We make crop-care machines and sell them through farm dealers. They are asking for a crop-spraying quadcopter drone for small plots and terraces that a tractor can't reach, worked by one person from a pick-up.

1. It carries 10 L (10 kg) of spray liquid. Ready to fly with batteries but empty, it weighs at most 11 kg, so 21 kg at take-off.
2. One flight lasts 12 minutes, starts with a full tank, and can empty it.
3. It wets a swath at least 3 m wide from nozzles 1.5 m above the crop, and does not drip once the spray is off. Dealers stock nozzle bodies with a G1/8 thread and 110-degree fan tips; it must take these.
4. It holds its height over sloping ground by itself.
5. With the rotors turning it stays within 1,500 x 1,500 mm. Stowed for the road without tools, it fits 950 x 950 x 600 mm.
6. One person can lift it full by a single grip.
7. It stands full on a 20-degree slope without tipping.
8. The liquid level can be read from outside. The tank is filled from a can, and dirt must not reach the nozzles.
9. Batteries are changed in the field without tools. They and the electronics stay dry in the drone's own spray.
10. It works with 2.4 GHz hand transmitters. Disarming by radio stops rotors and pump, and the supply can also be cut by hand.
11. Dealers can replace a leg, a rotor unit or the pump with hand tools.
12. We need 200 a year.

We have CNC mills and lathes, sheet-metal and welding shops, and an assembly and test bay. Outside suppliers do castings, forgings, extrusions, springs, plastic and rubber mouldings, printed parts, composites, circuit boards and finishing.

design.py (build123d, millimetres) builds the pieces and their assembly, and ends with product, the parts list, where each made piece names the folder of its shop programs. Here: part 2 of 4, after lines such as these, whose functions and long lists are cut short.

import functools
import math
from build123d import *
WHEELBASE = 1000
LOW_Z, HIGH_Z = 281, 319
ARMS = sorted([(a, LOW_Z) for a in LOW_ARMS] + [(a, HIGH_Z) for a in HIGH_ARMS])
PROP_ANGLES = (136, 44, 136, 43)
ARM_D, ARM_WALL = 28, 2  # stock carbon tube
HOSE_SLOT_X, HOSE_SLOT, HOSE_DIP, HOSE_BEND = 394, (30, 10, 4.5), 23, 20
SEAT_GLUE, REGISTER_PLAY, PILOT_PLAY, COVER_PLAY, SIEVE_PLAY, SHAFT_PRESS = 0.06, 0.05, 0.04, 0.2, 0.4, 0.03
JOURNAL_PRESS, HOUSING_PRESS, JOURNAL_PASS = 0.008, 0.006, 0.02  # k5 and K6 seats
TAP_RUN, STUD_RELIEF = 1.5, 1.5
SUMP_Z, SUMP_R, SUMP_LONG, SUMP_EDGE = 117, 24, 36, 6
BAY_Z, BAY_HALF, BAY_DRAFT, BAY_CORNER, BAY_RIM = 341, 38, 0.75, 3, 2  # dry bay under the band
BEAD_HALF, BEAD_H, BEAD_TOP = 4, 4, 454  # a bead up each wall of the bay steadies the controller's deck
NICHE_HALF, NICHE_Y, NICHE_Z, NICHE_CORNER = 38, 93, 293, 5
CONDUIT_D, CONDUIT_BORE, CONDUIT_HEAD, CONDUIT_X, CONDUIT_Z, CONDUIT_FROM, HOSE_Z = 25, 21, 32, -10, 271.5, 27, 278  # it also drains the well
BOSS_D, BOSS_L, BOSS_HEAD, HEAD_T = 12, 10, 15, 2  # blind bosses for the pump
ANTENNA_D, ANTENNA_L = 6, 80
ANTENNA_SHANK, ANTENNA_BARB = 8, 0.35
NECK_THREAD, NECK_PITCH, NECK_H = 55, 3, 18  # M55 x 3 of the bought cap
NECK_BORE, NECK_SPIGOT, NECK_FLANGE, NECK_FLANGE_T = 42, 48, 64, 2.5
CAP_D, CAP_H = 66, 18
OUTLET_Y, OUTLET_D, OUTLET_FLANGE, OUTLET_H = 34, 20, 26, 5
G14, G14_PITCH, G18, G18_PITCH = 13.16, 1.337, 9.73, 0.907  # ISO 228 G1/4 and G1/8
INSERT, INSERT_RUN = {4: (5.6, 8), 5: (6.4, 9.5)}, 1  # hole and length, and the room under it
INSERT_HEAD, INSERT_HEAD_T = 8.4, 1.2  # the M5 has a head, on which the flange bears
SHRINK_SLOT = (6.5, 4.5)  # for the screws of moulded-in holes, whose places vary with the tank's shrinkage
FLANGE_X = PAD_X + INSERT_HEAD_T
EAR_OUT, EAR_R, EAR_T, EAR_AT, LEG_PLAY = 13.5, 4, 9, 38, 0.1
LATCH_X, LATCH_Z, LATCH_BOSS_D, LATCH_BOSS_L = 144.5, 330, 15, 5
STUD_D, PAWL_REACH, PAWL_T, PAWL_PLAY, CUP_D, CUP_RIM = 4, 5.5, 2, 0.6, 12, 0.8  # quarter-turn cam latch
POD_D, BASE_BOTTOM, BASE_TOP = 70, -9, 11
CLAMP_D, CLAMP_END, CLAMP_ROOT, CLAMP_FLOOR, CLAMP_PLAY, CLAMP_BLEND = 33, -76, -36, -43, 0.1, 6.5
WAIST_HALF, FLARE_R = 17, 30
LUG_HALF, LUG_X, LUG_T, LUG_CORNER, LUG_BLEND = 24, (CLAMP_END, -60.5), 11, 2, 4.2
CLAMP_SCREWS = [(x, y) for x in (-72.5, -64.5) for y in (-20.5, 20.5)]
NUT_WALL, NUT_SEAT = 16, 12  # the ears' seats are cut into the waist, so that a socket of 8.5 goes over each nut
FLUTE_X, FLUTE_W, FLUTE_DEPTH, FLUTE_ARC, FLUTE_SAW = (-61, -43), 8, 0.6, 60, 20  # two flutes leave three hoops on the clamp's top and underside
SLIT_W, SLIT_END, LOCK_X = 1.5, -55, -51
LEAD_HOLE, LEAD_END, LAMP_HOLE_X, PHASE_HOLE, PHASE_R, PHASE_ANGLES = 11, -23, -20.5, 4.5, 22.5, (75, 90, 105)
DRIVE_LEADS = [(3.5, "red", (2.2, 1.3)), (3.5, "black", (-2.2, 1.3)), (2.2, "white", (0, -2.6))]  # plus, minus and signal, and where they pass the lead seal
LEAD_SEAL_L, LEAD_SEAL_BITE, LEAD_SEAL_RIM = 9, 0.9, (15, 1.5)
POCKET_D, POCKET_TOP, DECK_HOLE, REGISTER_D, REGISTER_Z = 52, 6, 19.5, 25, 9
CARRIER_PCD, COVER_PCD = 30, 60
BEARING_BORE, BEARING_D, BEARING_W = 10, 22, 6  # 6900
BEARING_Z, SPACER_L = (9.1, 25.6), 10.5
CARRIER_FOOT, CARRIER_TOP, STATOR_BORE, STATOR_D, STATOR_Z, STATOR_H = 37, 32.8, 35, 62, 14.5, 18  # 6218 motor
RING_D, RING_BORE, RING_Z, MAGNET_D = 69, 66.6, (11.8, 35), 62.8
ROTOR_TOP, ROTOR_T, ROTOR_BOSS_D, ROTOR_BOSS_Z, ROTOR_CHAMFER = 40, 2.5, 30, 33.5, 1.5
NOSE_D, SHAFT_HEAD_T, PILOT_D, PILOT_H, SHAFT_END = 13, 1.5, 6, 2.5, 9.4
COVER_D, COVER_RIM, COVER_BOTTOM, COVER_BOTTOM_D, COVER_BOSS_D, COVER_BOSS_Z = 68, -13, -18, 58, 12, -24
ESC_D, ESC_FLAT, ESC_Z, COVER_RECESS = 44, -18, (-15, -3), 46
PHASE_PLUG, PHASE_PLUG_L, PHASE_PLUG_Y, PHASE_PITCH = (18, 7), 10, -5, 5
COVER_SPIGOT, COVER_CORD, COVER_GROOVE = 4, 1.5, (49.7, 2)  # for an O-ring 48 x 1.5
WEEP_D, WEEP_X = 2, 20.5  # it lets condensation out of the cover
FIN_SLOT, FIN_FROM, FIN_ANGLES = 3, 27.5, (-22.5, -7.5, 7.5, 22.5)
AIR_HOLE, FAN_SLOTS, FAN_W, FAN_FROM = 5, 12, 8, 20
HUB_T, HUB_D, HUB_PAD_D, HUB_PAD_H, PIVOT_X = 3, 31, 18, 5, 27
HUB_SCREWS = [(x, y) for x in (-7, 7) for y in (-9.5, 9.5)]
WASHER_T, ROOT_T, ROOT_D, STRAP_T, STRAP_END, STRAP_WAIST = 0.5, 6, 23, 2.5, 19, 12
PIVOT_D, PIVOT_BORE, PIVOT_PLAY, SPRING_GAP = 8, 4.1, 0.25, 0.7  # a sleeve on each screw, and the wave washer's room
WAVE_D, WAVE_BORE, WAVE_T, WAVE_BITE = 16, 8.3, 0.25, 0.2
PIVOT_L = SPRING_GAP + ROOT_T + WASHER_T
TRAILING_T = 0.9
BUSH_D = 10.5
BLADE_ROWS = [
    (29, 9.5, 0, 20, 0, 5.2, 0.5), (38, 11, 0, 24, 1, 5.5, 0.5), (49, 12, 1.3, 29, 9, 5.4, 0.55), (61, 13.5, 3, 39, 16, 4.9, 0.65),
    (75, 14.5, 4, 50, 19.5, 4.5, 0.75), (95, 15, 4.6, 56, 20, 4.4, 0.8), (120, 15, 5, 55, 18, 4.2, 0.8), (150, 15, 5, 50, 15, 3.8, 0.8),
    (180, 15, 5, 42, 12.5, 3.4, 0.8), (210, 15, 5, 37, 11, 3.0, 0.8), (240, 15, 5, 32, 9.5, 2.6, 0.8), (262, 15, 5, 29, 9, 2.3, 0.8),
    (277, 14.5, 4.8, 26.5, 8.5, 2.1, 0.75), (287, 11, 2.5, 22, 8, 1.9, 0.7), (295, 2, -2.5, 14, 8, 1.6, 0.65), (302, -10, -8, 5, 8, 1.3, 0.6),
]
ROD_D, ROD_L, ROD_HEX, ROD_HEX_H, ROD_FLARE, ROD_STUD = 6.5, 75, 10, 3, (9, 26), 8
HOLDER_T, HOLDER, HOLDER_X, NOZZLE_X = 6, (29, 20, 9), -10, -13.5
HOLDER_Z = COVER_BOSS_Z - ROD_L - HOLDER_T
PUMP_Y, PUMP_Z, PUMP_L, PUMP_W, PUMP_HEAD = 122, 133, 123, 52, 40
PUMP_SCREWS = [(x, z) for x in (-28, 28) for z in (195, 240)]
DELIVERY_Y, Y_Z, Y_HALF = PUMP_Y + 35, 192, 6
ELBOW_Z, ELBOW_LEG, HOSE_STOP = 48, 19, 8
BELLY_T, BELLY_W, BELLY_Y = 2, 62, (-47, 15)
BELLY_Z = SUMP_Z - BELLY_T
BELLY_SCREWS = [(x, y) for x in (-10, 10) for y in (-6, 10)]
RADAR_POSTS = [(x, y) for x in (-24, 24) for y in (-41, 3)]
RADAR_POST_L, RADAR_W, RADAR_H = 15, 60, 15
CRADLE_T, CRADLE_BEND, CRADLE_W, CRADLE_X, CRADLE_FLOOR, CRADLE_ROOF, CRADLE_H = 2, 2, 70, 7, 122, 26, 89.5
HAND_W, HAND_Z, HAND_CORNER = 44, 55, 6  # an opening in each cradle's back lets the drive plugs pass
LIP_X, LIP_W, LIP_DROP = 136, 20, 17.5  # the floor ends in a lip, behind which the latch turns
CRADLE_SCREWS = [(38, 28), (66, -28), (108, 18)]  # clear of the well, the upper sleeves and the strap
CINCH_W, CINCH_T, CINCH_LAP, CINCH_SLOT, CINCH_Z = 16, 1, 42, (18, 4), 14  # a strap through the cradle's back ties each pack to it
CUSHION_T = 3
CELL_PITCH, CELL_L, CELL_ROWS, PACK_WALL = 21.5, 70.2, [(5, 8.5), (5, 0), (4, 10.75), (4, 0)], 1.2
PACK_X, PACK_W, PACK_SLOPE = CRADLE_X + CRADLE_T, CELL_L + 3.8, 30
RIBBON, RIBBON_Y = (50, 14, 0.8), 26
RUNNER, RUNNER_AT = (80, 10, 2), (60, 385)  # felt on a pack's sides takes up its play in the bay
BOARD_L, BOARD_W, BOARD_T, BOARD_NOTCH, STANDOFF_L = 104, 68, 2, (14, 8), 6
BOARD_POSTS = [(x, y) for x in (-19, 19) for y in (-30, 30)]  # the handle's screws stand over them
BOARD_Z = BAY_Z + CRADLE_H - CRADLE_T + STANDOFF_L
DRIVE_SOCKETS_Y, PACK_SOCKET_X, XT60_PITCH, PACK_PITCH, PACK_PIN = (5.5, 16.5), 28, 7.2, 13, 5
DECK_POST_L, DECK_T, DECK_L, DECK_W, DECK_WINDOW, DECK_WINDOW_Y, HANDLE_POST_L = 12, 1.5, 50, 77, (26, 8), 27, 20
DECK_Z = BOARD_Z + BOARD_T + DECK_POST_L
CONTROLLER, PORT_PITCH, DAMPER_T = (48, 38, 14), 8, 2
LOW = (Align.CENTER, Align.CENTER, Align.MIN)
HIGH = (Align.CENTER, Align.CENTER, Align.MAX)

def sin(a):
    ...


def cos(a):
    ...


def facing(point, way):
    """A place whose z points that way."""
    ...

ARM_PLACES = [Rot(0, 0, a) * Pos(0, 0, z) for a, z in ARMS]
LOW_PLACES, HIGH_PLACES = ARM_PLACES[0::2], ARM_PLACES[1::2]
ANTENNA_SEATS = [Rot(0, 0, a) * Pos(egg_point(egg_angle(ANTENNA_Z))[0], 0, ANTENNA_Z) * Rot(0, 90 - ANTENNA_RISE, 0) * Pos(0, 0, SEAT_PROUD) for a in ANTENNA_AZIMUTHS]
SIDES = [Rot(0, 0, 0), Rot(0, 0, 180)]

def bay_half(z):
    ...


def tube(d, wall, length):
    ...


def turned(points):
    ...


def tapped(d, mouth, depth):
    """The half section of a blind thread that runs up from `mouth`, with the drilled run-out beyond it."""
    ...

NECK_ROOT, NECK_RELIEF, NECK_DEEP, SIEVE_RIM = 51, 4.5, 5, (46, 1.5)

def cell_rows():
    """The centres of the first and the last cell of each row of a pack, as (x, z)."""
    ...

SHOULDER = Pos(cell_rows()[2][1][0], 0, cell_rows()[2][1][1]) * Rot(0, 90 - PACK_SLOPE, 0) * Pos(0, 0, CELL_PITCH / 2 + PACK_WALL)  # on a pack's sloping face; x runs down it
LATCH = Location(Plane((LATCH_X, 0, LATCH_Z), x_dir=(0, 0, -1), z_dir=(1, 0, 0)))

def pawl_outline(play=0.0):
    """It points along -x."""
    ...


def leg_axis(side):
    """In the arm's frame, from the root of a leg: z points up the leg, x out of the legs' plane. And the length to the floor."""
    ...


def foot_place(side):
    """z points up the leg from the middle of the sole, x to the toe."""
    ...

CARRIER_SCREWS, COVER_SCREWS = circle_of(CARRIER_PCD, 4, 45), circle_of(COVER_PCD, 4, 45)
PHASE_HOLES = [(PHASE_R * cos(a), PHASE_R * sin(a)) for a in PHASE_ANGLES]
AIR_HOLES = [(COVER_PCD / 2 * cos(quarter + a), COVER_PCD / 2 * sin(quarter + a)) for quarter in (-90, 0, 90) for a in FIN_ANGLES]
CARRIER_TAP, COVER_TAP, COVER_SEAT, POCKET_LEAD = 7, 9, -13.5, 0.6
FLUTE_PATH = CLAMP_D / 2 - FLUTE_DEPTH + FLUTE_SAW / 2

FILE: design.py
def base_plan():
    """The motor base from above: pod, flared neck, waist and ears."""
    with BuildSketch() as s:
        Circle(POD_D / 2)
        with Locations((LUG_X[1] / 2 - 1, 0)):
            Rectangle(2 - LUG_X[1], 2 * WAIST_HALF)
        fillet([v for v in s.vertices() if abs(abs(v.Y) - WAIST_HALF) < 0.01 and v.X > -POD_D / 2], FLARE_R)
        with Locations((sum(LUG_X) / 2, 0)):
            RectangleRounded(LUG_X[1] - LUG_X[0], 2 * LUG_HALF, LUG_CORNER)
        fillet([v for v in s.vertices() if abs(v.X - LUG_X[1]) < 0.01 and abs(v.Y) < WAIST_HALF + 1], LUG_BLEND)
    return s.sketch


def clamp_section():
    """The clamp from its end, as wide as the stock: the round socket in a flat band."""
    with BuildSketch() as s:
        Circle(CLAMP_D / 2)
        with Locations((0, (BASE_TOP + BASE_BOTTOM) / 2)):
            Rectangle(2 * POD_D, BASE_TOP - BASE_BOTTOM)
        fillet([v for v in s.vertices() if abs(v.X) < CLAMP_D], CLAMP_BLEND)
    return s.sketch


def make_motor_base():
    end = Plane.YZ.offset(CLAMP_END)
    with BuildPart() as p:
        extrude(end * clamp_section(), CLAMP_ROOT - CLAMP_END, dir=(1, 0, 0))
        with Locations((CLAMP_ROOT, 0, BASE_BOTTOM)):
            Box(2 * POD_D, 2 * POD_D, BASE_TOP - BASE_BOTTOM, align=(Align.MIN, Align.CENTER, Align.MIN))
        extrude(base_plan(), CLAMP_D, both=True, mode=Mode.INTERSECT)
        with BuildSketch(Plane.XY.offset(LUG_T / 2), -Plane.XY.offset(-LUG_T / 2)):
            with Locations(*[(CLAMP_END, y * (NUT_WALL + NUT_SEAT / 2)) for y in (-1, 1)]):
                SlotCenterToCenter(2 * (SLIT_END - CLAMP_END), NUT_SEAT)
        extrude(amount=CLAMP_D, mode=Mode.SUBTRACT)
        with BuildSketch(*[Plane.YZ.offset(x) for x in FLUTE_X]):
            for middle in (90, 270):
                SlotArc(Edge.make_circle(FLUTE_PATH, start_angle=middle - FLUTE_ARC / 2, end_angle=middle + FLUTE_ARC / 2), FLUTE_SAW)
        extrude(amount=FLUTE_W / 2, both=True, mode=Mode.SUBTRACT)
        with Locations(end):
            Cylinder((ARM_D + CLAMP_PLAY) / 2, CLAMP_FLOOR - CLAMP_END, align=LOW, mode=Mode.SUBTRACT)
            Cone(ARM_D / 2 + 0.5, ARM_D / 2 - 0.5, 1, align=LOW, mode=Mode.SUBTRACT)
            Cylinder(LEAD_HOLE / 2, LEAD_END - CLAMP_END, align=LOW, mode=Mode.SUBTRACT)
            Box(2 * POD_D, SLIT_W, SLIT_END - CLAMP_END, align=LOW, mode=Mode.SUBTRACT)
        with Locations((0, 0, POCKET_TOP)):
            Cylinder(POCKET_D / 2, POD_D, align=HIGH, mode=Mode.SUBTRACT)
        with Locations((0, 0, BASE_BOTTOM)):
            Cone(POCKET_D / 2 + POCKET_LEAD, POCKET_D / 2, POCKET_LEAD, align=LOW, mode=Mode.SUBTRACT)
        with Locations((0, 0, REGISTER_Z)):
            Cylinder(REGISTER_D / 2, POD_D, align=LOW, mode=Mode.SUBTRACT)
        with BuildSketch(Plane.XY.offset(BASE_BOTTOM - 1)):
            Circle(DECK_HOLE / 2)
            with Locations(*CARRIER_SCREWS, *CLAMP_SCREWS):
                Circle(1.7)
            with Locations(*PHASE_HOLES):
                Circle(PHASE_HOLE / 2)
            with Locations(*AIR_HOLES):
                Circle(AIR_HOLE / 2)
        extrude(amount=CLAMP_D, mode=Mode.SUBTRACT)
        with Locations(*[(x, y, BASE_BOTTOM) for x, y in COVER_SCREWS]):
            add(turned([(0, 0), *tapped(3, 0, COVER_TAP)]), mode=Mode.SUBTRACT)
        with Locations((LOCK_X, 0)):
            Cylinder(1.5, CLAMP_D, align=LOW, mode=Mode.SUBTRACT)
    return p.part


SCREW_SEAT, CORD_Z = 6.5, BASE_BOTTOM + COVER_SPIGOT / 2


def make_pod_cover():
    """It closes the base on an O-ring, and is the speed controller's heat sink."""
    r, spigot, boss = COVER_D / 2, (POCKET_D - COVER_PLAY) / 2, COVER_BOSS_D / 2
    top = BASE_BOTTOM + COVER_SPIGOT
    with BuildPart() as p:
        add(turned([(0, ESC_Z[0]), (COVER_RECESS / 2, ESC_Z[0]), (COVER_RECESS / 2, top), (spigot - 0.4, top), (spigot, top - 0.4), (spigot, BASE_BOTTOM), (r, BASE_BOTTOM), (r, COVER_RIM),
                    (COVER_BOTTOM_D / 2, COVER_BOTTOM), (boss + 2, COVER_BOTTOM), (boss - 1, COVER_BOSS_Z), (0, COVER_BOSS_Z)]))
        with Locations((0, 0, CORD_Z - COVER_GROOVE[1] / 2)):
            add(tube(POCKET_D, (POCKET_D - COVER_GROOVE[0]) / 2, COVER_GROOVE[1]), mode=Mode.SUBTRACT)
        Hole(3)
        with Locations((WEEP_X, 0)):
            Hole(WEEP_D / 2)
        with BuildSketch(Plane.XY.offset(COVER_SEAT)):
            with PolarLocations(0, 4):
                with Locations(*[Rot(0, 0, a) * Pos(FIN_FROM + 5, 0) for a in FIN_ANGLES]):
                    SlotCenterToCenter(10, FIN_SLOT)
            with PolarLocations(COVER_PCD / 2 + 4, 4, 45):
                SlotCenterToCenter(8, SCREW_SEAT)
        extrude(amount=-10, mode=Mode.SUBTRACT)
        with Locations(*COVER_SCREWS, (LAMP_HOLE_X, 0)):
            Hole(1.7)
        with Locations(*AIR_HOLES):
            Hole(AIR_HOLE / 2)
    return p.part


CARRIER_LIP, CARRIER_SPIGOT = 1.2, 1.7


def make_stator_carrier():
    seat, bore, spigot = (STATOR_BORE - SEAT_GLUE) / 2, (BEARING_D - HOUSING_PRESS) / 2, (REGISTER_D - REGISTER_PLAY) / 2
    low, lip = BASE_TOP - CARRIER_SPIGOT, CARRIER_TOP - CARRIER_LIP
    with BuildPart() as p:
        add(turned([(bore + 0.3, low), (spigot - 0.3, low), (spigot, low + 0.3), (spigot, BASE_TOP), (CARRIER_FOOT / 2, BASE_TOP), (CARRIER_FOOT / 2, STATOR_Z), (seat, STATOR_Z), (seat, CARRIER_TOP - 0.5),
                    (seat - 0.5, CARRIER_TOP), (DECK_HOLE / 2, CARRIER_TOP), (DECK_HOLE / 2, lip), (bore, lip), (bore, low + 0.3)]))
        with Locations(*[(x, y, BASE_TOP) for x, y in CARRIER_SCREWS]):
            add(turned([(0, 0), *tapped(3, 0, CARRIER_TAP)]), mode=Mode.SUBTRACT)
    return p.part


OUTER_SPACER, INNER_SPACER = (21.9, 19), (13, 10.1)


def make_outer_spacer():
    return tube(OUTER_SPACER[0], (OUTER_SPACER[0] - OUTER_SPACER[1]) / 2, SPACER_L)


def make_inner_spacer():
    return tube(INNER_SPACER[0], (INNER_SPACER[0] - INNER_SPACER[1]) / 2, SPACER_L)


NOSE_Z, HEAD_Z, ROTOR_SPIGOT, SHAFT_TAP = BEARING_Z[1] + BEARING_W, ROTOR_TOP - SHAFT_HEAD_T - 0.2, 2, 10
HEAD_RECESS, SPIGOT_WALL = NOSE_D + 0.5, 2
JOURNAL_D, CAP_BORE = BEARING_BORE + JOURNAL_PRESS, BEARING_BORE + JOURNAL_PASS  # the journal passes the cap's bore unscored


def make_rotor_cap():
    """The channels in its underside are a radial fan, which blows out over the magnet ring."""
    r, spigot, bore, under = RING_D / 2, (RING_BORE - SEAT_GLUE) / 2, CAP_BORE / 2, RING_Z[1]
    low, head = under - ROTOR_SPIGOT, HEAD_RECESS / 2
    with BuildPart() as p:
        add(turned([(bore, NOSE_Z), (NOSE_D / 2, NOSE_Z), (NOSE_D / 2, ROTOR_BOSS_Z), (ROTOR_BOSS_D / 2, ROTOR_BOSS_Z), (ROTOR_BOSS_D / 2, under), (spigot - SPIGOT_WALL, under), (spigot - SPIGOT_WALL, low), (spigot - 0.3, low), (spigot, low + 0.3),
                    (spigot, under), (r, under), (r, ROTOR_TOP - ROTOR_CHAMFER), (r - ROTOR_CHAMFER, ROTOR_TOP), (head, ROTOR_TOP), (head, HEAD_Z), (bore + 0.4, HEAD_Z), (bore, HEAD_Z - 0.4)]))
        with BuildSketch(Plane.XY.offset(ROTOR_TOP - ROTOR_T)):
            with PolarLocations(FAN_FROM + r / 2, FAN_SLOTS):
                SlotCenterToCenter(r, FAN_W)
        extrude(amount=-10, mode=Mode.SUBTRACT)
        with Locations(*HUB_SCREWS):
            Hole(1.5)
    return p.part


def make_rotor_shaft():
    r, seat, pilot, top = JOURNAL_D / 2, (CAP_BORE + SHAFT_PRESS) / 2, (PILOT_D - PILOT_PLAY) / 2, ROTOR_TOP + PILOT_H
    return turned([*tapped(4, SHAFT_END, SHAFT_TAP)[::-1], (r - 0.5, SHAFT_END), (r, SHAFT_END + 0.5), (r, NOSE_Z + 0.5), (seat, NOSE_Z + 1), (seat, HEAD_Z), (NOSE_D / 2, HEAD_Z), (NOSE_D / 2, HEAD_Z + SHAFT_HEAD_T),
                   (pilot, HEAD_Z + SHAFT_HEAD_T), (pilot, top - 0.4), (pilot - 0.4, top), (0, top)])


def make_stator():
    """24 slots, with the coils on their teeth."""
    with BuildPart() as p:
        with BuildSketch(Plane.XY.offset(STATOR_Z)):
            Circle(STATOR_D / 2)
            with PolarLocations(STATOR_D / 2 - 4, 24, 7.5):
                Rectangle(12, 1.4, mode=Mode.SUBTRACT)
            Circle(STATOR_BORE / 2, mode=Mode.SUBTRACT)
        extrude(amount=STATOR_H)
        chamfer([e for e in p.edges().filter_by(GeomType.CIRCLE) if e.radius < STATOR_BORE / 2 + 1], 0.4)
        with Locations((0, 0, STATOR_Z + STATOR_H / 2)):
            with PolarLocations(STATOR_D / 2 - 5.5, 24):
                Box(7.5, 4.2, STATOR_H + 4)
    return p.part


def make_magnet_ring():
    """28 magnets in a steel ring."""
    with BuildPart() as p:
        with Locations((0, 0, RING_Z[0])):
            add(tube(RING_D, (RING_D - RING_BORE) / 2, RING_Z[1] - RING_Z[0]))
        chamfer(p.edges().group_by(Axis.Z)[-1].sort_by(SortBy.RADIUS)[0], 0.3)
        with Locations((0, 0, STATOR_Z)):
            with PolarLocations(MAGNET_D / 2 + 1.2, 28):
                Box(2.4, 5.6, STATOR_H, align=LOW)
    return p.part


def make_lead_bush():
    """It lines a phase lead's hole; its flange lies under z = 0, and its lip catches over the deck."""
    r, deck = PHASE_HOLE / 2 + 0.05, BASE_TOP - POCKET_TOP
    return turned([(1.7, -0.8), (2.8, -0.8), (2.8, 0), (r, 0), (r, deck), (r + 0.25, deck), (r - 0.2, deck + 0.9), (1.7, deck + 0.9)])


def make_lead_seal():
    """It is pushed into the neck from the arm's socket, on whose floor, z = 0, its rim bears; the squeeze closes it on the leads."""
    r, (rim, thick) = (LEAD_HOLE + LEAD_SEAL_BITE) / 2, LEAD_SEAL_RIM
    with BuildPart() as p:
        add(turned([(0, -thick), (rim / 2, -thick), (rim / 2, 0), (r, 0), (r, LEAD_SEAL_L - 1.5), (r - 0.8, LEAD_SEAL_L), (0, LEAD_SEAL_L)]))
        for d, _, at in DRIVE_LEADS:
            with Locations(at):
                Hole(d / 2)
    return p.part


PHASE_PORT = Location(Plane((0, PHASE_PLUG_Y, ESC_Z[1] + PHASE_PLUG[1] / 2), x_dir=(1, 0, 0), z_dir=(0, 1, 0)))


def make_speed_controller():
    """Nothing live is bare: supply and signal leads are potted into the block that faces the neck, and the motor has a sealed socket."""
    with BuildPart() as p:
        with Locations((0, 0, ESC_Z[0])):
            Cylinder(ESC_D / 2, ESC_Z[1] - ESC_Z[0], align=LOW)
        chamfer(p.edges().sort_by(Axis.Z)[-1], 1)
        Box(-2 * ESC_FLAT, ESC_D, POD_D, mode=Mode.INTERSECT)
        with Locations((14, -8, ESC_Z[1] + 1), (14, 8, ESC_Z[1] + 1)):
            Cylinder(4, 13, rotation=(90, 0, 0))
        with Locations((ESC_FLAT, 0, ESC_Z[1])):
            Box(7, 12, PHASE_PLUG[1], align=(Align.MIN, Align.CENTER, Align.MIN))
        add(PHASE_PORT * connector(*PHASE_PLUG, PHASE_PLUG_L, True))
    return p.part


def make_lamp():
    """It sits on the cover and comes off with it; its stem locates it, and takes its lead to the speed controller."""
    with BuildPart() as p:
        with BuildSketch(Plane.XZ):
            Polygon((-48, -13), (-36.2, -13), (-36.2, COVER_BOTTOM), (-17, COVER_BOTTOM), (-17, -24), (-48, -24), align=None)
        extrude(amount=10, both=True)
        fillet(p.edges().group_by(Axis.Z)[0], 2)
        Cylinder(CLAMP_D / 2 + 0.4, 2 * POD_D, rotation=(0, 90, 0), mode=Mode.SUBTRACT)
        with Locations((LAMP_HOLE_X, 0, COVER_BOTTOM)):
            Cylinder(1.65, ESC_Z[0] - COVER_BOTTOM, align=LOW)
    return p.part


# ---------------------------------------------------------------- propeller

def dog_bone(end_d, waist, middle_d=0):
    with BuildSketch() as s:
        Rectangle(2 * PIVOT_X, waist)
        with GridLocations(2 * PIVOT_X, 0, 2, 1):
            Circle(end_d / 2)
        if middle_d:
            Circle(middle_d / 2)
        fillet([v for v in s.vertices() if abs(abs(v.Y) - waist / 2) < 0.01], 6)
    return s.sketch


def hub_outline():
    with BuildSketch() as s:
        SlotCenterToCenter(2 * PIVOT_X, HUB_PAD_D)
        Circle(HUB_D / 2)
        fillet([v for v in s.vertices() if 1 < abs(v.X) < HUB_D / 2], 8)
    return s.sketch


def make_propeller_hub():
    with BuildPart() as p:
        extrude(hub_outline(), HUB_T, dir=(0, 0, 1))
        with GridLocations(2 * PIVOT_X, 0, 2, 1):
            Cylinder(HUB_PAD_D / 2, HUB_PAD_H, align=LOW)
            Hole(2)
        Hole(PILOT_D / 2)
        with Locations(*HUB_SCREWS):
            Hole(1.7)
    return p.part


def hub_plate_outline():
    with BuildSketch() as s:
        add(dog_bone(STRAP_END, STRAP_WAIST))
        Circle(PILOT_D / 2, mode=Mode.SUBTRACT)
        with GridLocations(2 * PIVOT_X, 0, 2, 1):
            Circle(PIVOT_BORE / 2, mode=Mode.SUBTRACT)
    return s.sketch


def make_hub_plate():
    with BuildPart() as p:
        extrude(hub_plate_outline(), STRAP_T, dir=(0, 0, 1))
    return p.part


def make_pivot_sleeve():
    """The screw clamps it between hub and plate, and the blade swings on it."""
    return tube(PIVOT_D, (PIVOT_D - PIVOT_BORE) / 2, PIVOT_L)


def make_wave_washer():
    """Two waves; it presses the blade up against the thrust washer, and is drawn a little into it."""
    rise, crest = SPRING_GAP + WAVE_BITE - WAVE_T, (WAVE_D + WAVE_BORE) / 4
    wave = [(crest * k / 4, rise * (1 - cos(45 * k)) / 2) for k in range(-8, 9)]
    with BuildPart() as p:
        with BuildSketch(Plane.XZ):
            with BuildLine():
                under, over = Spline(*wave), Spline(*[(x, z + WAVE_T) for x, z in wave])
                Line(under @ 0, over @ 0)
                Line(under @ 1, over @ 1)
            make_face()
        extrude(amount=WAVE_D, both=True)
        Cylinder(WAVE_D / 2, WAVE_D, mode=Mode.INTERSECT)
        Hole(WAVE_BORE / 2)
    return p.part


def blade_point(row, along, hand, lift=0.0):
    """A point over a section's chord; along is 0 at the leading edge and 1 at the trailing edge."""
    radius, ahead, above, chord, pitch = row[:5]
    return Vector(radius - PIVOT_X, hand * (ahead - along * chord), above - along * chord * math.tan(math.radians(pitch)) + lift)

def blade_section(row, hand):
    thick, share = row[5:]
    stations = (0.03, 0.1, 0.2, 0.35, 0.55, 0.78, 1)
    form = [2.6 * math.sqrt(c) * (1 - c) * (thick - 0.35 * TRAILING_T) for c in stations]  # the section is fullest at a third of the chord
    back = [blade_point(row, c, hand, share * f + c * TRAILING_T / 2) for c, f in zip(stations, form)]
    face = [blade_point(row, c, hand, (share - 1) * f - c * TRAILING_T / 2) for c, f in zip(stations, form)]
    steps = [math.sqrt(c) for c in stations]
    curve = Edge.make_spline(back[::-1] + [blade_point(row, 0, hand)] + face, parameters=[-s for s in steps[::-1]] + [0] + steps)
    return Wire([curve, Edge.make_line(face[-1], back[-1])])


def blade(hand):
    """Around its pivot, pointing along x; hand 1 turns anticlockwise, seen from above."""
    with BuildPart() as p:
        loft([Face(blade_section(row, hand)) for row in BLADE_ROWS])
        Cylinder(ROOT_D / 2, ROOT_T, rotation=(0, 0, 150))
        Cylinder(BUSH_D / 2, 2 * ROOT_T, mode=Mode.SUBTRACT)
    return p.part


def make_blade_bush():
    return tube(BUSH_D, (BUSH_D - PIVOT_D - PIVOT_PLAY) / 2, ROOT_T)


def make_blade_ccw():
    return blade(1)


def make_blade_cw():
    return blade(-1)


# ---------------------------------------------------------------- spray circuit

ROD_TAP = 9


def make_drop_rod():
    """Its M6 stud points up."""
    r, (flare_d, flare_l), neck = ROD_D / 2, ROD_FLARE, 2.3
    with BuildPart() as p:
        with BuildSketch():
            RegularPolygon(ROD_HEX / 2, 6, major_radius=False)
        extrude(amount=-ROD_HEX_H)
        add(turned([(0, ROD_STUD), (2.3, ROD_STUD), (3, ROD_STUD - 0.7), (3, STUD_RELIEF), (neck, STUD_RELIEF), (neck, -1), (flare_d / 2, -1), (flare_d / 2, -ROD_HEX_H), (r, -flare_l), (r, -ROD_L), *tapped(3, -ROD_L, ROD_TAP)]))
    return p.part


def holder_outline():
    with BuildSketch() as s:
        with Locations((HOLDER_X, 0)):
            RectangleRounded(*HOLDER)
        with Locations((NOZZLE_X, 0)):
            Circle(5.1, mode=Mode.SUBTRACT)
    return s.sketch


def make_nozzle_holder():
    with BuildPart() as p:
        extrude(holder_outline(), HOLDER_T, dir=(0, 0, 1))
        Hole(1.7)
    return p.part


NOZZLE_SOCKET, NOZZLE_THREAD, NOZZLE_GASKET = 8.6, 7, 2  # the fitting's end squeezes the gasket


def make_nozzle_body():
    """With the anti-drip valve's cap on its side; it hangs from z = 0."""
    with BuildPart() as p:
        Cylinder(7, 44, align=HIGH)
        with Locations(Plane.YZ.offset(-2).shift_origin((-2, 0, -28))):
            add(turned([(0, 0), (5.5, 0), (5.5, 7), (9.5, 10), (9.5, 13), (11.5, 13), (11.5, 22), (9, 27), (5, 33), (0, 33)]))
            with Locations((0, 0, 20)):
                with PolarLocations(10.5, 8):
                    Box(4, 2, 12)
        Cylinder(G18 / 2, NOZZLE_SOCKET, align=HIGH, mode=Mode.SUBTRACT)
        Hole(2.5)
    return p.part


def make_nozzle_cap():
    with BuildPart() as p:
        add(turned([(7, -41), (11, -41), (11, -51), (8.5, -52), (8, -60), (4.5, -60), (4.5, -47), (7, -47)]))
        with Locations((0, 0, -46)):
            with PolarLocations(11, 6):
                Box(2.6, 3.5, 9.6)
        with Locations((0, 0, -60)):
            Box(20, 5, 6, mode=Mode.SUBTRACT)
    return p.part


def make_fan_tip():
    return turned([(2.5, -44), (7, -44), (7, -47), (4.5, -47), (4.5, -55), (2.5, -58), (0.5, -58), (0.5, -56), (2.5, -53)])


def push_in(thread, thread_l, across, length, hose):
    """A straight push-in fitting; it bears on z = 0, and the hose stops at z = 2."""
    with BuildPart() as p:
        with BuildSketch():
            RegularPolygon(across / 2, 6, major_radius=False)
        extrude(amount=length / 2)
        Cylinder(across / 2 - 0.3, length, align=LOW)
        Cylinder(thread / 2, thread_l, align=HIGH)
        Hole(hose / 2 - 1)
        with Locations((0, 0, 2)):
            Cylinder(hose / 2, length, align=LOW, mode=Mode.SUBTRACT)
    return p.part


OUTLET_THREAD, OUTLET_CORD, OUTLET_GROOVE = 7, 1.3, (16.5, 1)


def make_outlet_fitting():
    """With the groove of its O-ring."""
    with BuildPart() as p:
        add(push_in(G14, OUTLET_THREAD, 17, OUTLET_FITTING_L, 10))
        add(tube(OUTLET_GROOVE[0], (OUTLET_GROOVE[0] - G14) / 2, OUTLET_GROOVE[1]), mode=Mode.SUBTRACT)
    return p.part


def release_collar(hose):
    r = hose / 2
    return turned([(r, 0), (r + 1.2, 0), (r + 1.2, 1), (r + 2.7, 1), (r + 2.7, 2.6), (r, 2.6)])


def make_elbow():
    """Sockets for 10 mm hose along +z and +y."""
    with BuildPart() as p:
        Sphere(7)
        for place in (Rot(0, 0, 0), Rot(-90, 0, 0)):
            with Locations(place):
                add(turned([(0, 0), (6.5, 0), (7.8, HOSE_STOP - 2), (7.8, ELBOW_LEG), (0, ELBOW_LEG)]))
        for place in (Rot(0, 0, 0), Rot(-90, 0, 0)):
            with Locations(place):
                add(turned([(0, -3), (3.75, 0), (3.75, HOSE_STOP), (5, HOSE_STOP), (5, ELBOW_LEG), (0, ELBOW_LEG)]), mode=Mode.SUBTRACT)
    return p.part


def make_strainer():
    """A mesh thimble; its knurled stem is pressed into the outlet fitting."""
    with BuildPart() as p:
        add(turned([(3, -5), (3.7, -5), (4.04, -4.5), (4.04, 0), (5.5, 0), (5.5, 1), (5.5, 26), (0, 26), (0, 25), (4.5, 25), (4.5, 2), (3, 1)]))
        with Locations((0, 0, 13.5)):
            with PolarLocations(5, 6):
                Box(3, 2, 20, mode=Mode.SUBTRACT)
    return p.part


PUMP_FOOT_Y, PUMP_PORT_Z = NICHE_Y + HEAD_T, PUMP_Z + 18


def make_pump():
    """Head down, with the inlet below and the outlet behind; the valves are not drawn."""
    top = PUMP_Z + PUMP_L
    with BuildPart() as p:
        with BuildSketch(Plane.XY.offset(PUMP_Z + 10)):
            with Locations((0, PUMP_Y)):
                RectangleRounded(PUMP_W, PUMP_W, 8)
        extrude(amount=PUMP_HEAD - 10)
        with Locations((0, PUMP_Y, PUMP_Z)):
            Cylinder(8.5, 12, align=LOW)
            add(turned([(0, 30), (21, 30), (21, PUMP_HEAD + 12), (24, PUMP_HEAD + 14), (24, PUMP_L - 4), (21, PUMP_L), (0, PUMP_L)]))
            with Locations((0, 0, 10)):
                with GridLocations(38, 38, 2, 2):
                    Cylinder(3.5, 3, align=HIGH)
        with BuildSketch(Plane.XZ.offset(-PUMP_FOOT_Y)):
            with Locations((0, sum(z for _, z in PUMP_SCREWS) / 4)):
                RectangleRounded(66, 57, 5)
            with Locations(*PUMP_SCREWS):
                Circle(2.25, mode=Mode.SUBTRACT)
        extrude(amount=-3)
        with Locations((0, PUMP_FOOT_Y + 6, 218)):
            Box(26, 8, 50)
        with Locations((CONDUIT_X, DELIVERY_Y - 4, PUMP_PORT_Z + 3)):
            Box(16, 24, 20)
        with Locations((0, PUMP_Y, PUMP_Z)):
            Cylinder(5, 10, align=LOW, mode=Mode.SUBTRACT)
            Cylinder(3.75, 16, align=LOW, mode=Mode.SUBTRACT)
            with Locations((0, 0, 14)):
                Cylinder(17, 8, align=LOW, mode=Mode.SUBTRACT)
        with Locations((CONDUIT_X, DELIVERY_Y, PUMP_PORT_Z)):
            Cylinder(3, 26, rotation=(-90, 0, 0), align=HIGH, mode=Mode.SUBTRACT)
            add(turned([(0, -3.5), (2.8, -3.5), (2.8, 4), (4, 4), (4, 14), (0, 14)]), mode=Mode.SUBTRACT)
    return p.part


def make_y_piece():
    """One socket for 8 mm hose below, two for 6 mm above."""
    with BuildPart() as p:
        Cylinder(6.5, 14, align=HIGH)
        with BuildSketch():
            SlotCenterToCenter(2 * Y_HALF, 13.4)
        extrude(amount=20)
        with BuildSketch(Plane.XY.offset(2)):
            SlotCenterToCenter(2 * Y_HALF, 6)
        extrude(amount=4, mode=Mode.SUBTRACT)
        add(turned([(0, 3), (2.75, 3), (2.75, -3), (4, -3), (4, -14), (0, -14)]), mode=Mode.SUBTRACT)
        with GridLocations(2 * Y_HALF, 0, 2, 1):
            add(turned([(0, 5), (2, 5), (2, 9), (3, 9), (3, 20), (0, 20)]), mode=Mode.SUBTRACT)
    return p.part


NOZZLE_FITTING_L, OUTLET_FITTING_L = 12, 9


def nozzle_hose(side):
    """From the Y, through the conduit and the lower tube, to a nozzle; side 1 serves the rear arm."""
    arm = LOW_PLACES[side < 0]
    x, dip = CONDUIT_X + side * 3.2, HOSE_Z - LOW_Z
    nozzle = WHEELBASE / 2 + NOZZLE_X
    out = [(HOSE_SLOT_X - 15, dip), (HOSE_SLOT_X + 15, -HOSE_DIP), (nozzle, -HOSE_DIP - 8), (nozzle, HOLDER_Z + HOLDER_T + 2)]
    corners = [(CONDUIT_X + side * Y_HALF, DELIVERY_Y, Y_Z + 9), (CONDUIT_X + side * Y_HALF, DELIVERY_Y, HOSE_Z), (x, NICHE_Y + 12, HOSE_Z), (x, x, HOSE_Z)]
    corners += [(arm * Pos(u, 0, z)).position for u, z in out]
    with BuildPart() as p:
        with BuildLine() as way:
            FilletPolyline(*corners, radius=[HOSE_BEND, HOSE_BEND, 15, HOSE_BEND, HOSE_BEND, HOSE_BEND + 5])
        with BuildSketch(Plane.XY.shift_origin((*corners[0][:2], 0)).offset(Y_Z + 9)):
            Circle(3)
            Circle(2, mode=Mode.SUBTRACT)
        sweep(path=way.wire())
    return p.part


CAP_Z = NECK_H + 3 - CAP_H


def make_filler_cap():
    top = CAP_Z + CAP_H
    with BuildPart() as p:
        add(turned([(NECK_THREAD / 2, CAP_Z), (CAP_D / 2 - 1.5, CAP_Z), (CAP_D / 2 - 1.5, top - 4), (CAP_D / 2, top - 4), (CAP_D / 2, top - 1), (CAP_D / 2 - 1, top), (0, top), (0, NECK_H + 1.2), (NECK_THREAD / 2, NECK_H + 1.2)]))
        with Locations((0, 0, CAP_Z + 1)):
            with PolarLocations(CAP_D / 2 - 1.6, 12):
                Box(2.4, 3, CAP_H - 4, align=LOW)
        with BuildSketch(Plane.XY.offset(top)):
            SlotOverall(34, 8)
        extrude(amount=-0.8, mode=Mode.SUBTRACT)
    return p.part


def make_filler_sieve():
    r, rim = NECK_BORE / 2 - 0.5, NECK_H - SIEVE_RIM[1]
    with BuildPart() as p:
        add(turned([(r - 1, NECK_H), (SIEVE_RIM[0] / 2, NECK_H), (SIEVE_RIM[0] / 2, rim), (r, rim), (r - 2, -22), (0, -22), (0, -21), (r - 3, -21)]))
        with Locations((0, 0, -12)):
            with PolarLocations(r - 2, 10):
                Box(6, 6, 13, mode=Mode.SUBTRACT)
    return p.part


# ---------------------------------------------------------------- belly and bay

def shrink_slots(screws):
    """They point at the tank's axis, so that a plate stays centred however the tank shrinks or swells."""
    with BuildSketch() as s:
        for x, y in screws:
            with Locations((x, y)):
                SlotOverall(*SHRINK_SLOT, rotation=math.degrees(math.atan2(y, x)))
    return s.sketch


def belly_outline():
    with BuildSketch() as s:
        with Locations((0, sum(BELLY_Y) / 2)):
            RectangleRounded(BELLY_W, BELLY_Y[1] - BELLY_Y[0], 5)
        add(shrink_slots(BELLY_SCREWS), mode=Mode.SUBTRACT)
        with Locations(*RADAR_POSTS):
            Circle(1.7, mode=Mode.SUBTRACT)
    return s.sketch


def make_belly_plate():
    with BuildPart() as p:
        extrude(belly_outline(), BELLY_T, dir=(0, 0, 1))
    return p.part


RADAR_Y, RADAR_EAR = sum(y for _, y in RADAR_POSTS) / 4, 4


def make_radar():
    """It hangs from z = 0; two screws close its case, over the sunk panel in its front."""
    with BuildPart() as p:
        with BuildSketch():
            with Locations((0, RADAR_Y)):
                RectangleRounded(RADAR_W + 2, RADAR_W, 6)
        extrude(amount=-RADAR_EAR - 1)
        extrude(p.faces().sort_by(Axis.Z)[0], RADAR_H - RADAR_EAR - 1, taper=20)
        with BuildSketch(p.faces().filter_by(GeomType.PLANE).sort_by(Axis.Y)[1]):
            RectangleRounded(36, 6, 1.5)
        extrude(amount=-0.6, mode=Mode.SUBTRACT)
        with Locations(*[(x, y, -RADAR_EAR) for x, y in RADAR_POSTS]):
            Cylinder(3.2, RADAR_H, align=HIGH, mode=Mode.SUBTRACT)
            Hole(1.7)
        with Locations(*[facing((x, RADAR_Y - RADAR_W / 2, -2.5), (0, -1, 0)) for x in (-18, 18)]):
            add(button_screw(2, 1))
    return p.part


STANDOFF_HOLE = 4.2


def make_battery_cradle():
    """In the bay's frame, standing on z = 0. The two carry packs, board and handle."""
    t = CRADLE_T
    with BuildPart() as p:
        with BuildSketch(Plane.XZ):
            with BuildLine():
                FilletPolyline((LIP_X - t / 2, -LIP_DROP), (LIP_X - t / 2, t / 2), (CRADLE_X + t / 2, t / 2), (CRADLE_X + t / 2, CRADLE_H - t / 2), (CRADLE_ROOF, CRADLE_H - t / 2), radius=CRADLE_BEND + t / 2)
            trace(line_width=t)
        extrude(amount=CRADLE_W / 2, both=True)
        with Locations(*[(CRADLE_FLOOR, s * (LIP_W + CRADLE_W) / 2) for s in (-1, 1)]):
            Box(CRADLE_W, CRADLE_W, CRADLE_H, align=(Align.MIN, Align.CENTER, Align.CENTER), mode=Mode.SUBTRACT)
        corners = [e for e in p.edges().filter_by(Axis.Z) if e.center().X > CRADLE_ROOF - 1 and abs(e.length - t) < 0.01]
        fillet(corners + p.edges().filter_by(Axis.X).group_by(Axis.Z)[0], 3)
        with BuildSketch(Plane.YZ):
            with Locations((0, HAND_Z)):
                RectangleRounded(HAND_W, CRADLE_H, HAND_CORNER, align=(Align.CENTER, Align.MIN))
            with Locations((0, LATCH_Z - BAY_Z)):
                add(pawl_outline(PAWL_PLAY))
            with Locations((0, CINCH_Z - CINCH_SLOT[1] / 2)):
                RectangleRounded(*CINCH_SLOT, 1)
        extrude(amount=2 * LIP_X, mode=Mode.SUBTRACT)
        extrude(shrink_slots(CRADLE_SCREWS), t, dir=(0, 0, 1), mode=Mode.SUBTRACT)
        with Locations(*[(x, y, CRADLE_H) for x, y in BOARD_POSTS if x > 0]):
            Hole(STANDOFF_HOLE / 2, t)
    return p.part


def cushion_outline():
    with BuildSketch() as s:
        with Locations(((PACK_X + 3 + CRADLE_FLOOR) / 2, 0)):
            RectangleRounded(CRADLE_FLOOR - PACK_X - 3, CRADLE_W, 3)
        with Locations(*CRADLE_SCREWS):
            Circle(4.8, mode=Mode.SUBTRACT)
    return s.sketch


def make_battery_cushion():
    with BuildPart() as p:
        extrude(cushion_outline(), CUSHION_T, dir=(0, 0, 1))
    return p.part


def pack_outline():
    bottom, second, _, top = cell_rows()
    with BuildSketch() as s:
        Polygon(*bottom, second[1], top[1], top[0], second[0], align=None)
        offset(amount=CELL_PITCH / 2 + PACK_WALL)
    return s.sketch


def make_battery():
    """Its case wraps the cells; the fuse lies in the nook behind the third row."""
    with BuildPart() as p:
        extrude(Plane.XZ * pack_outline(), PACK_W / 2, both=True)
        chamfer([e for e in p.edges() if abs(e.center().Y) > PACK_W / 2 - 0.1], 2)
    return p.part


def make_battery_strap():
    """Round the pack and the cradle's back, between its slot and its opening; the ends lap on the pack's sloping face."""
    (x, z), top, r = cell_rows()[0][0], cell_rows()[-1][0], CELL_PITCH / 2 + PACK_WALL
    with BuildSketch() as tied:
        add(pack_outline())
        Polygon((CRADLE_X, BAY_Z + CINCH_Z), (x - r * sin(25), z - r * cos(25)), top, (top[0] - r * cos(6), top[1] + r * sin(6)), (CRADLE_X, BAY_Z + HAND_Z), align=None)
    with BuildPart() as p:
        with BuildSketch(Plane.XZ):
            offset(tied.sketch, CINCH_T)
            add(tied.sketch, mode=Mode.SUBTRACT)
        extrude(amount=CINCH_W / 2, both=True)
        with Locations(SHOULDER * Pos(0, 0, CINCH_T / 2)):
            Box(CINCH_LAP, CINCH_W, 1.5 * CINCH_T, align=LOW)
    return p.part


def make_battery_runner():
    with BuildPart() as p:
        Box(*RUNNER, align=LOW)
    return p.part


def make_battery_ribbon():
    """The pack is drawn out by it; it is fast at its lower end, and lies flat under the door."""
    length, width, thick = RIBBON
    with BuildPart() as p:
        with BuildSketch():
            with Locations((CELL_PITCH - length / 2, RIBBON_Y)):
                RectangleRounded(length, width, 3)
        extrude(amount=thick)
    return p.part


def board_outline():
    with BuildSketch() as s:
        Rectangle(BOARD_L, BOARD_W)
        with GridLocations(0, BOARD_W, 1, 2):
            Rectangle(BOARD_NOTCH[0], 2 * BOARD_NOTCH[1], mode=Mode.SUBTRACT)
        fillet(s.vertices(), 2)
    return s.sketch


def make_power_board():
    with BuildPart() as p:
        extrude(board_outline(), BOARD_T, dir=(0, 0, 1))
        with Locations(*BOARD_POSTS):
            Hole(1.6)
        with Locations(*[(0, s * y) for s in (-1, 1) for y in DRIVE_SOCKETS_Y]):
            with GridLocations(XT60_PITCH, 0, 2, 1):
                Hole(2.25)
        with GridLocations(2 * PACK_SOCKET_X, PACK_PITCH, 2, 2):
            Hole(PACK_PIN / 2)
    return p.part


def deck_outline():
    """Its two notches wedge on the beads of the bay's springy walls."""
    tip = bay_half(DECK_Z) - BEAD_H
    with BuildSketch() as s:
        Rectangle(DECK_L, DECK_W)
        with PolarLocations(0, 2):
            Polygon((1 - BEAD_HALF, tip - 1), (BEAD_HALF - 1, tip - 1), (BEAD_HALF + BEAD_H, tip + BEAD_H), (-BEAD_HALF - BEAD_H, tip + BEAD_H), align=None, mode=Mode.SUBTRACT)
        fillet(s.vertices(), 1.5)
        with GridLocations(0, 2 * DECK_WINDOW_Y, 1, 2):
            RectangleRounded(*DECK_WINDOW, 3, mode=Mode.SUBTRACT)
        with Locations(*BOARD_POSTS):
            Circle(1.7, mode=Mode.SUBTRACT)
    return s.sketch


def make_controller_deck():
    with BuildPart() as p:
        extrude(deck_outline(), DECK_T, dir=(0, 0, 1))
    return p.part


def damper_outline():
    with BuildSketch() as s:
        RectangleRounded(CONTROLLER[0] - 4, CONTROLLER[1] - 4, 3)
    return s.sketch


def make_damping_pad():
    with BuildPart() as p:
        extrude(damper_outline(), DAMPER_T, dir=(0, 0, 1))
    return p.part


def case(length, width, height, corner=2):
    with BuildPart() as p:
        with BuildSketch():
            RectangleRounded(length, width, corner)
        extrude(amount=height)
        chamfer(p.edges().group_by(Axis.Z)[-1], 0.6)
    return p.part


def make_flight_controller():
    """With a row of sockets along each side."""
    length, width, height = CONTROLLER
    with BuildPart() as p:
        add(case(length, width, height, 3))
        with Locations((0, 0, height / 2)):
            with GridLocations(PORT_PITCH, width, 5, 2):
                Box(6.5, 3, 4, mode=Mode.SUBTRACT)
    return p.part


def make_antenna():
    """Its collar bears on z = 0, and the lead leaves it at the side."""
    r, top = ANTENNA_D / 2, ANTENNA_L - HEAD_T
    barbs = [point for z in (-ANTENNA_SHANK, -ANTENNA_SHANK / 2) for point in ((r - 0.4, z), (r + ANTENNA_BARB, z + 3), (r, z + 3))]
    return turned([(0, -ANTENNA_SHANK), *barbs, (r, 0), (r + 2, 0), (r + 2, 3), (r, 5), (r, top - 1.5), (r - 1.5, top), (0, top)])


def connector(width, thick, length, socket):
    """Half of a pair, along z; the plug's nose goes into the socket. One edge is bevelled, as a key."""
    def keyed(less):
        w, t = width / 2 - less, thick / 2 - less
        with BuildSketch() as s:
            Polygon((-w, -t), (w - t / 2, -t), (w, -t / 2), (w, t / 2), (w - t / 2, t), (-w, t), align=None)
        return s.sketch
    with BuildPart() as p:
        extrude(keyed(0), -length if socket else length, dir=(0, 0, 1))
        extrude(keyed(0.8 if socket else 0.78), -6, dir=(0, 0, 1), mode=Mode.SUBTRACT if socket else Mode.ADD)
    return p.part


# ---------------------------------------------------------------- standard parts

def socket_screw(profile, key):
    top = max(z for _, z in profile)
    with BuildPart() as p:
        add(turned(profile))
        with BuildSketch(Plane.XY.offset(top)):
            RegularPolygon(key / 2, 6, major_radius=False)
        extrude(amount=-0.55 * top, mode=Mode.SUBTRACT)
    return p.part


def button_screw(d, length):
    r, head, k = d / 2, 0.95 * d, 0.55 * d
    return socket_screw([(0, -length), (r, -length), (r, 0), (head, 0), (head, 0.15 * k), (0.8 * head, 0.62 * k), (0.42 * head, k), (0, k)], {2: 1.3, 3: 2, 4: 2.5, 5: 3}[d])


def cap_screw(length):
    return socket_screw([(0, -length), (1.5, -length), (1.5, 0), (2.75, 0), (2.75, 2.7), (2.5, 3), (0, 3)], 2.5)


def hexagon(across, height, top_hole=0):
    with BuildPart() as p:
        with BuildSketch():
            RegularPolygon(across / 2, 6, major_radius=False)
        extrude(amount=height)
        if top_hole:
            with Locations((0, 0, height)):
                Hole(1.5, top_hole)
    return p.part


def make_lock_nut():
    with BuildPart() as p:
        add(hexagon(5.5, 2.4))
        Cylinder(2.5, 4, align=LOW)
        Hole(1.5)
    return p.part


POST_THREAD = 7


def post(length):
    with BuildPart() as p:
        add(hexagon(5, length, POST_THREAD))
        Cylinder(1.5, POST_THREAD, align=HIGH)
    return p.part


def make_insert_m4():
    d, length = INSERT[4]
    return turned([(2, 0), (d / 2, 0), (d / 2, 0.5 - length), (d / 2 - 0.4, -length), (2, -length)])


def make_insert_m5():
    d, length = INSERT[5]
    return turned([(2.5, INSERT_HEAD_T), (INSERT_HEAD / 2, INSERT_HEAD_T), (INSERT_HEAD / 2, 0), (d / 2, 0), (d / 2, 0.5 - length), (d / 2 - 0.4, -length), (2.5, -length)])


LARGE_WASHER_T = 0.8
CLIP_T, CLIP_REACH, CLIP_W, RADAR_CABLE = 0.8, 7.3, 8, 2.5


def make_cable_clip():
    """On its screw's axis, z; the cable runs along y."""
    loop = RADAR_CABLE / 2 + CLIP_T
    with BuildPart() as p:
        with BuildSketch(Plane.XZ):
            Polygon((-CLIP_REACH, 0), (CLIP_W / 2, 0), (CLIP_W / 2, CLIP_T), (-CLIP_REACH, CLIP_T), align=None)
            with Locations((-CLIP_REACH, loop)):
                Circle(loop)
                Circle(RADAR_CABLE / 2, mode=Mode.SUBTRACT)
        extrude(amount=CLIP_W / 2, both=True)
        Hole(2.15)
    return p.part


# ---------------------------------------------------------------- places

PODS = [arm * Pos(WHEELBASE / 2, 0, 0) for arm in ARM_PLACES]
ROTORS = [pod * Rot(0, 0, angle - azimuth) for pod, angle, (azimuth, _) in zip(PODS, PROP_ANGLES, ARMS)]
PIVOTS = [rotor * side * Pos(PIVOT_X, 0, 0) for rotor in ROTORS for side in SIDES]
NOZZLES = [pod * Pos(NOZZLE_X, 0, HOLDER_Z) for pod in PODS[0::2]]
LEGS = [arm * leg_axis(side)[0] for arm in LOW_PLACES for side in (-1, 1)]
LEG_EARS = [arm * leg_axis(side)[0] * Pos(0, side * EAR_OUT, -EAR_AT) * Rot(0, 90, 0) for arm in LOW_PLACES for side in (-1, 1)]
FEET = [arm * foot_place(side) for arm in LOW_PLACES for side in (-1, 1)]
GLANDS = [seat * Pos(0, 0, HEAD_T) for seat in ANTENNA_SEATS]
OUTLET = facing((0, OUTLET_Y, SUMP_Z - OUTLET_H), (0, 0, -1))
ELBOWS = [Pos(0, OUTLET_Y, ELBOW_Z), Pos(0, PUMP_Y, ELBOW_Z) * Rot(0, 0, 180)]
WINDOWS = [arm * Rot(90 * side, 0, 0) for arm in ARM_PLACES[:2] for side in (-1, 1)]
HOSE_SLOTS = [arm * Pos(HOSE_SLOT_X, 0, 0) * Rot(180, 0, 0) for arm in LOW_PLACES]
CLIPS = [Location(Plane((x, PUMP_FOOT_Y + 3, z), x_dir=(-x, 0, 0), z_dir=(0, 1, 0))) for x, z in PUMP_SCREWS[0::2]]  # under the pump's lower screws
XT60, QS8 = (15.6, 8.2), (26, 13)  # drive and battery plugs
DRIVE_PORTS = [side * Pos(0, y, BOARD_Z - 8) * Rot(180, 0, 0) for side in SIDES for y in DRIVE_SOCKETS_Y]
PACK_PORTS = [side * Location(Plane((PACK_SOCKET_X + 24, 0, BOARD_Z + BOARD_T + QS8[1] / 2), x_dir=(0, 1, 0), z_dir=(1, 0, 0))) for side in SIDES]
CONTROLLER_Z = DECK_Z + DECK_T + DAMPER_T
RECEIVER_X, RECEIVER, GNSS_X, GNSS = 15, (14, 34, 8), -10, (25, 25, 8)  # on top of the flight controller
RADAR_Z = BELLY_Z - RADAR_POST_L
ON_FLANGE = Location(Plane.YZ.offset(FLANGE_X))
LATCHES = [side * LATCH for side in SIDES]
UP, DOWN, FLIP = [0, 0, 1], [0, 0, -1], Rot(180, 0, 0)
FOLD_AHEAD, FOLD_BACK, DOOR_TRAVEL = 135, 90, 60


def spot(place, x=0, y=0, z=0):
    return [round(v, 2) for v in (place * Pos(x, y, z)).position]


def way(place, x=0, y=0, z=1):
    return [round(v, 5) for v in (place * Pos(x, y, z)).position - place.position]


def names(piece, count, group=0):
    """The copies of a piece, in groups of `count`."""
    return [f"{piece}-{group * count + k + 1}" for k in range(count)]


def blade_name(k):
    return f"Blade {'CCW' if k // 2 % 2 else 'CW'}-{k // 4 * 2 + k % 2 + 1}"


def thread(male, d, pitch, start, end, x=0, y=0):
    return {"male": male, "d": d, "pitch": pitch, "from": [x, y, start], "to": [x, y, end]}


def made(folder, material, finish, **more):
    return {"folder": folder, "material": material, "finish": finish, **more}


def bought(name, material, finish, grams, **more):
    return {"bought": name, "material": material, "finish": finish, "grams": grams, **more}


def put(copies, source, travel, **more):
    return {"put": [copies] if isinstance(copies, str) else copies, "from": source, "travel": travel, **more}


def lead(d, colour, points, place=Pos()):
    """A cable on the frame, through these points."""
    points = [(place * Pos(p)).position for p in points]
    ends = [points[0], *points, points[-1]]
    ways = [sum(((b - a).normalized() for a, b in ((p, q), (q, r)) if (b - a).length), Vector()).normalized() for p, q, r in zip(ends, ends[1:], ends[2:])]
    return {"d": d, "finish": f"{colour} rubber", "through": [["frame", [round(v, 1) for v in p], [round(v, 3) for v in w]] for p, w in zip(points, ways)]}
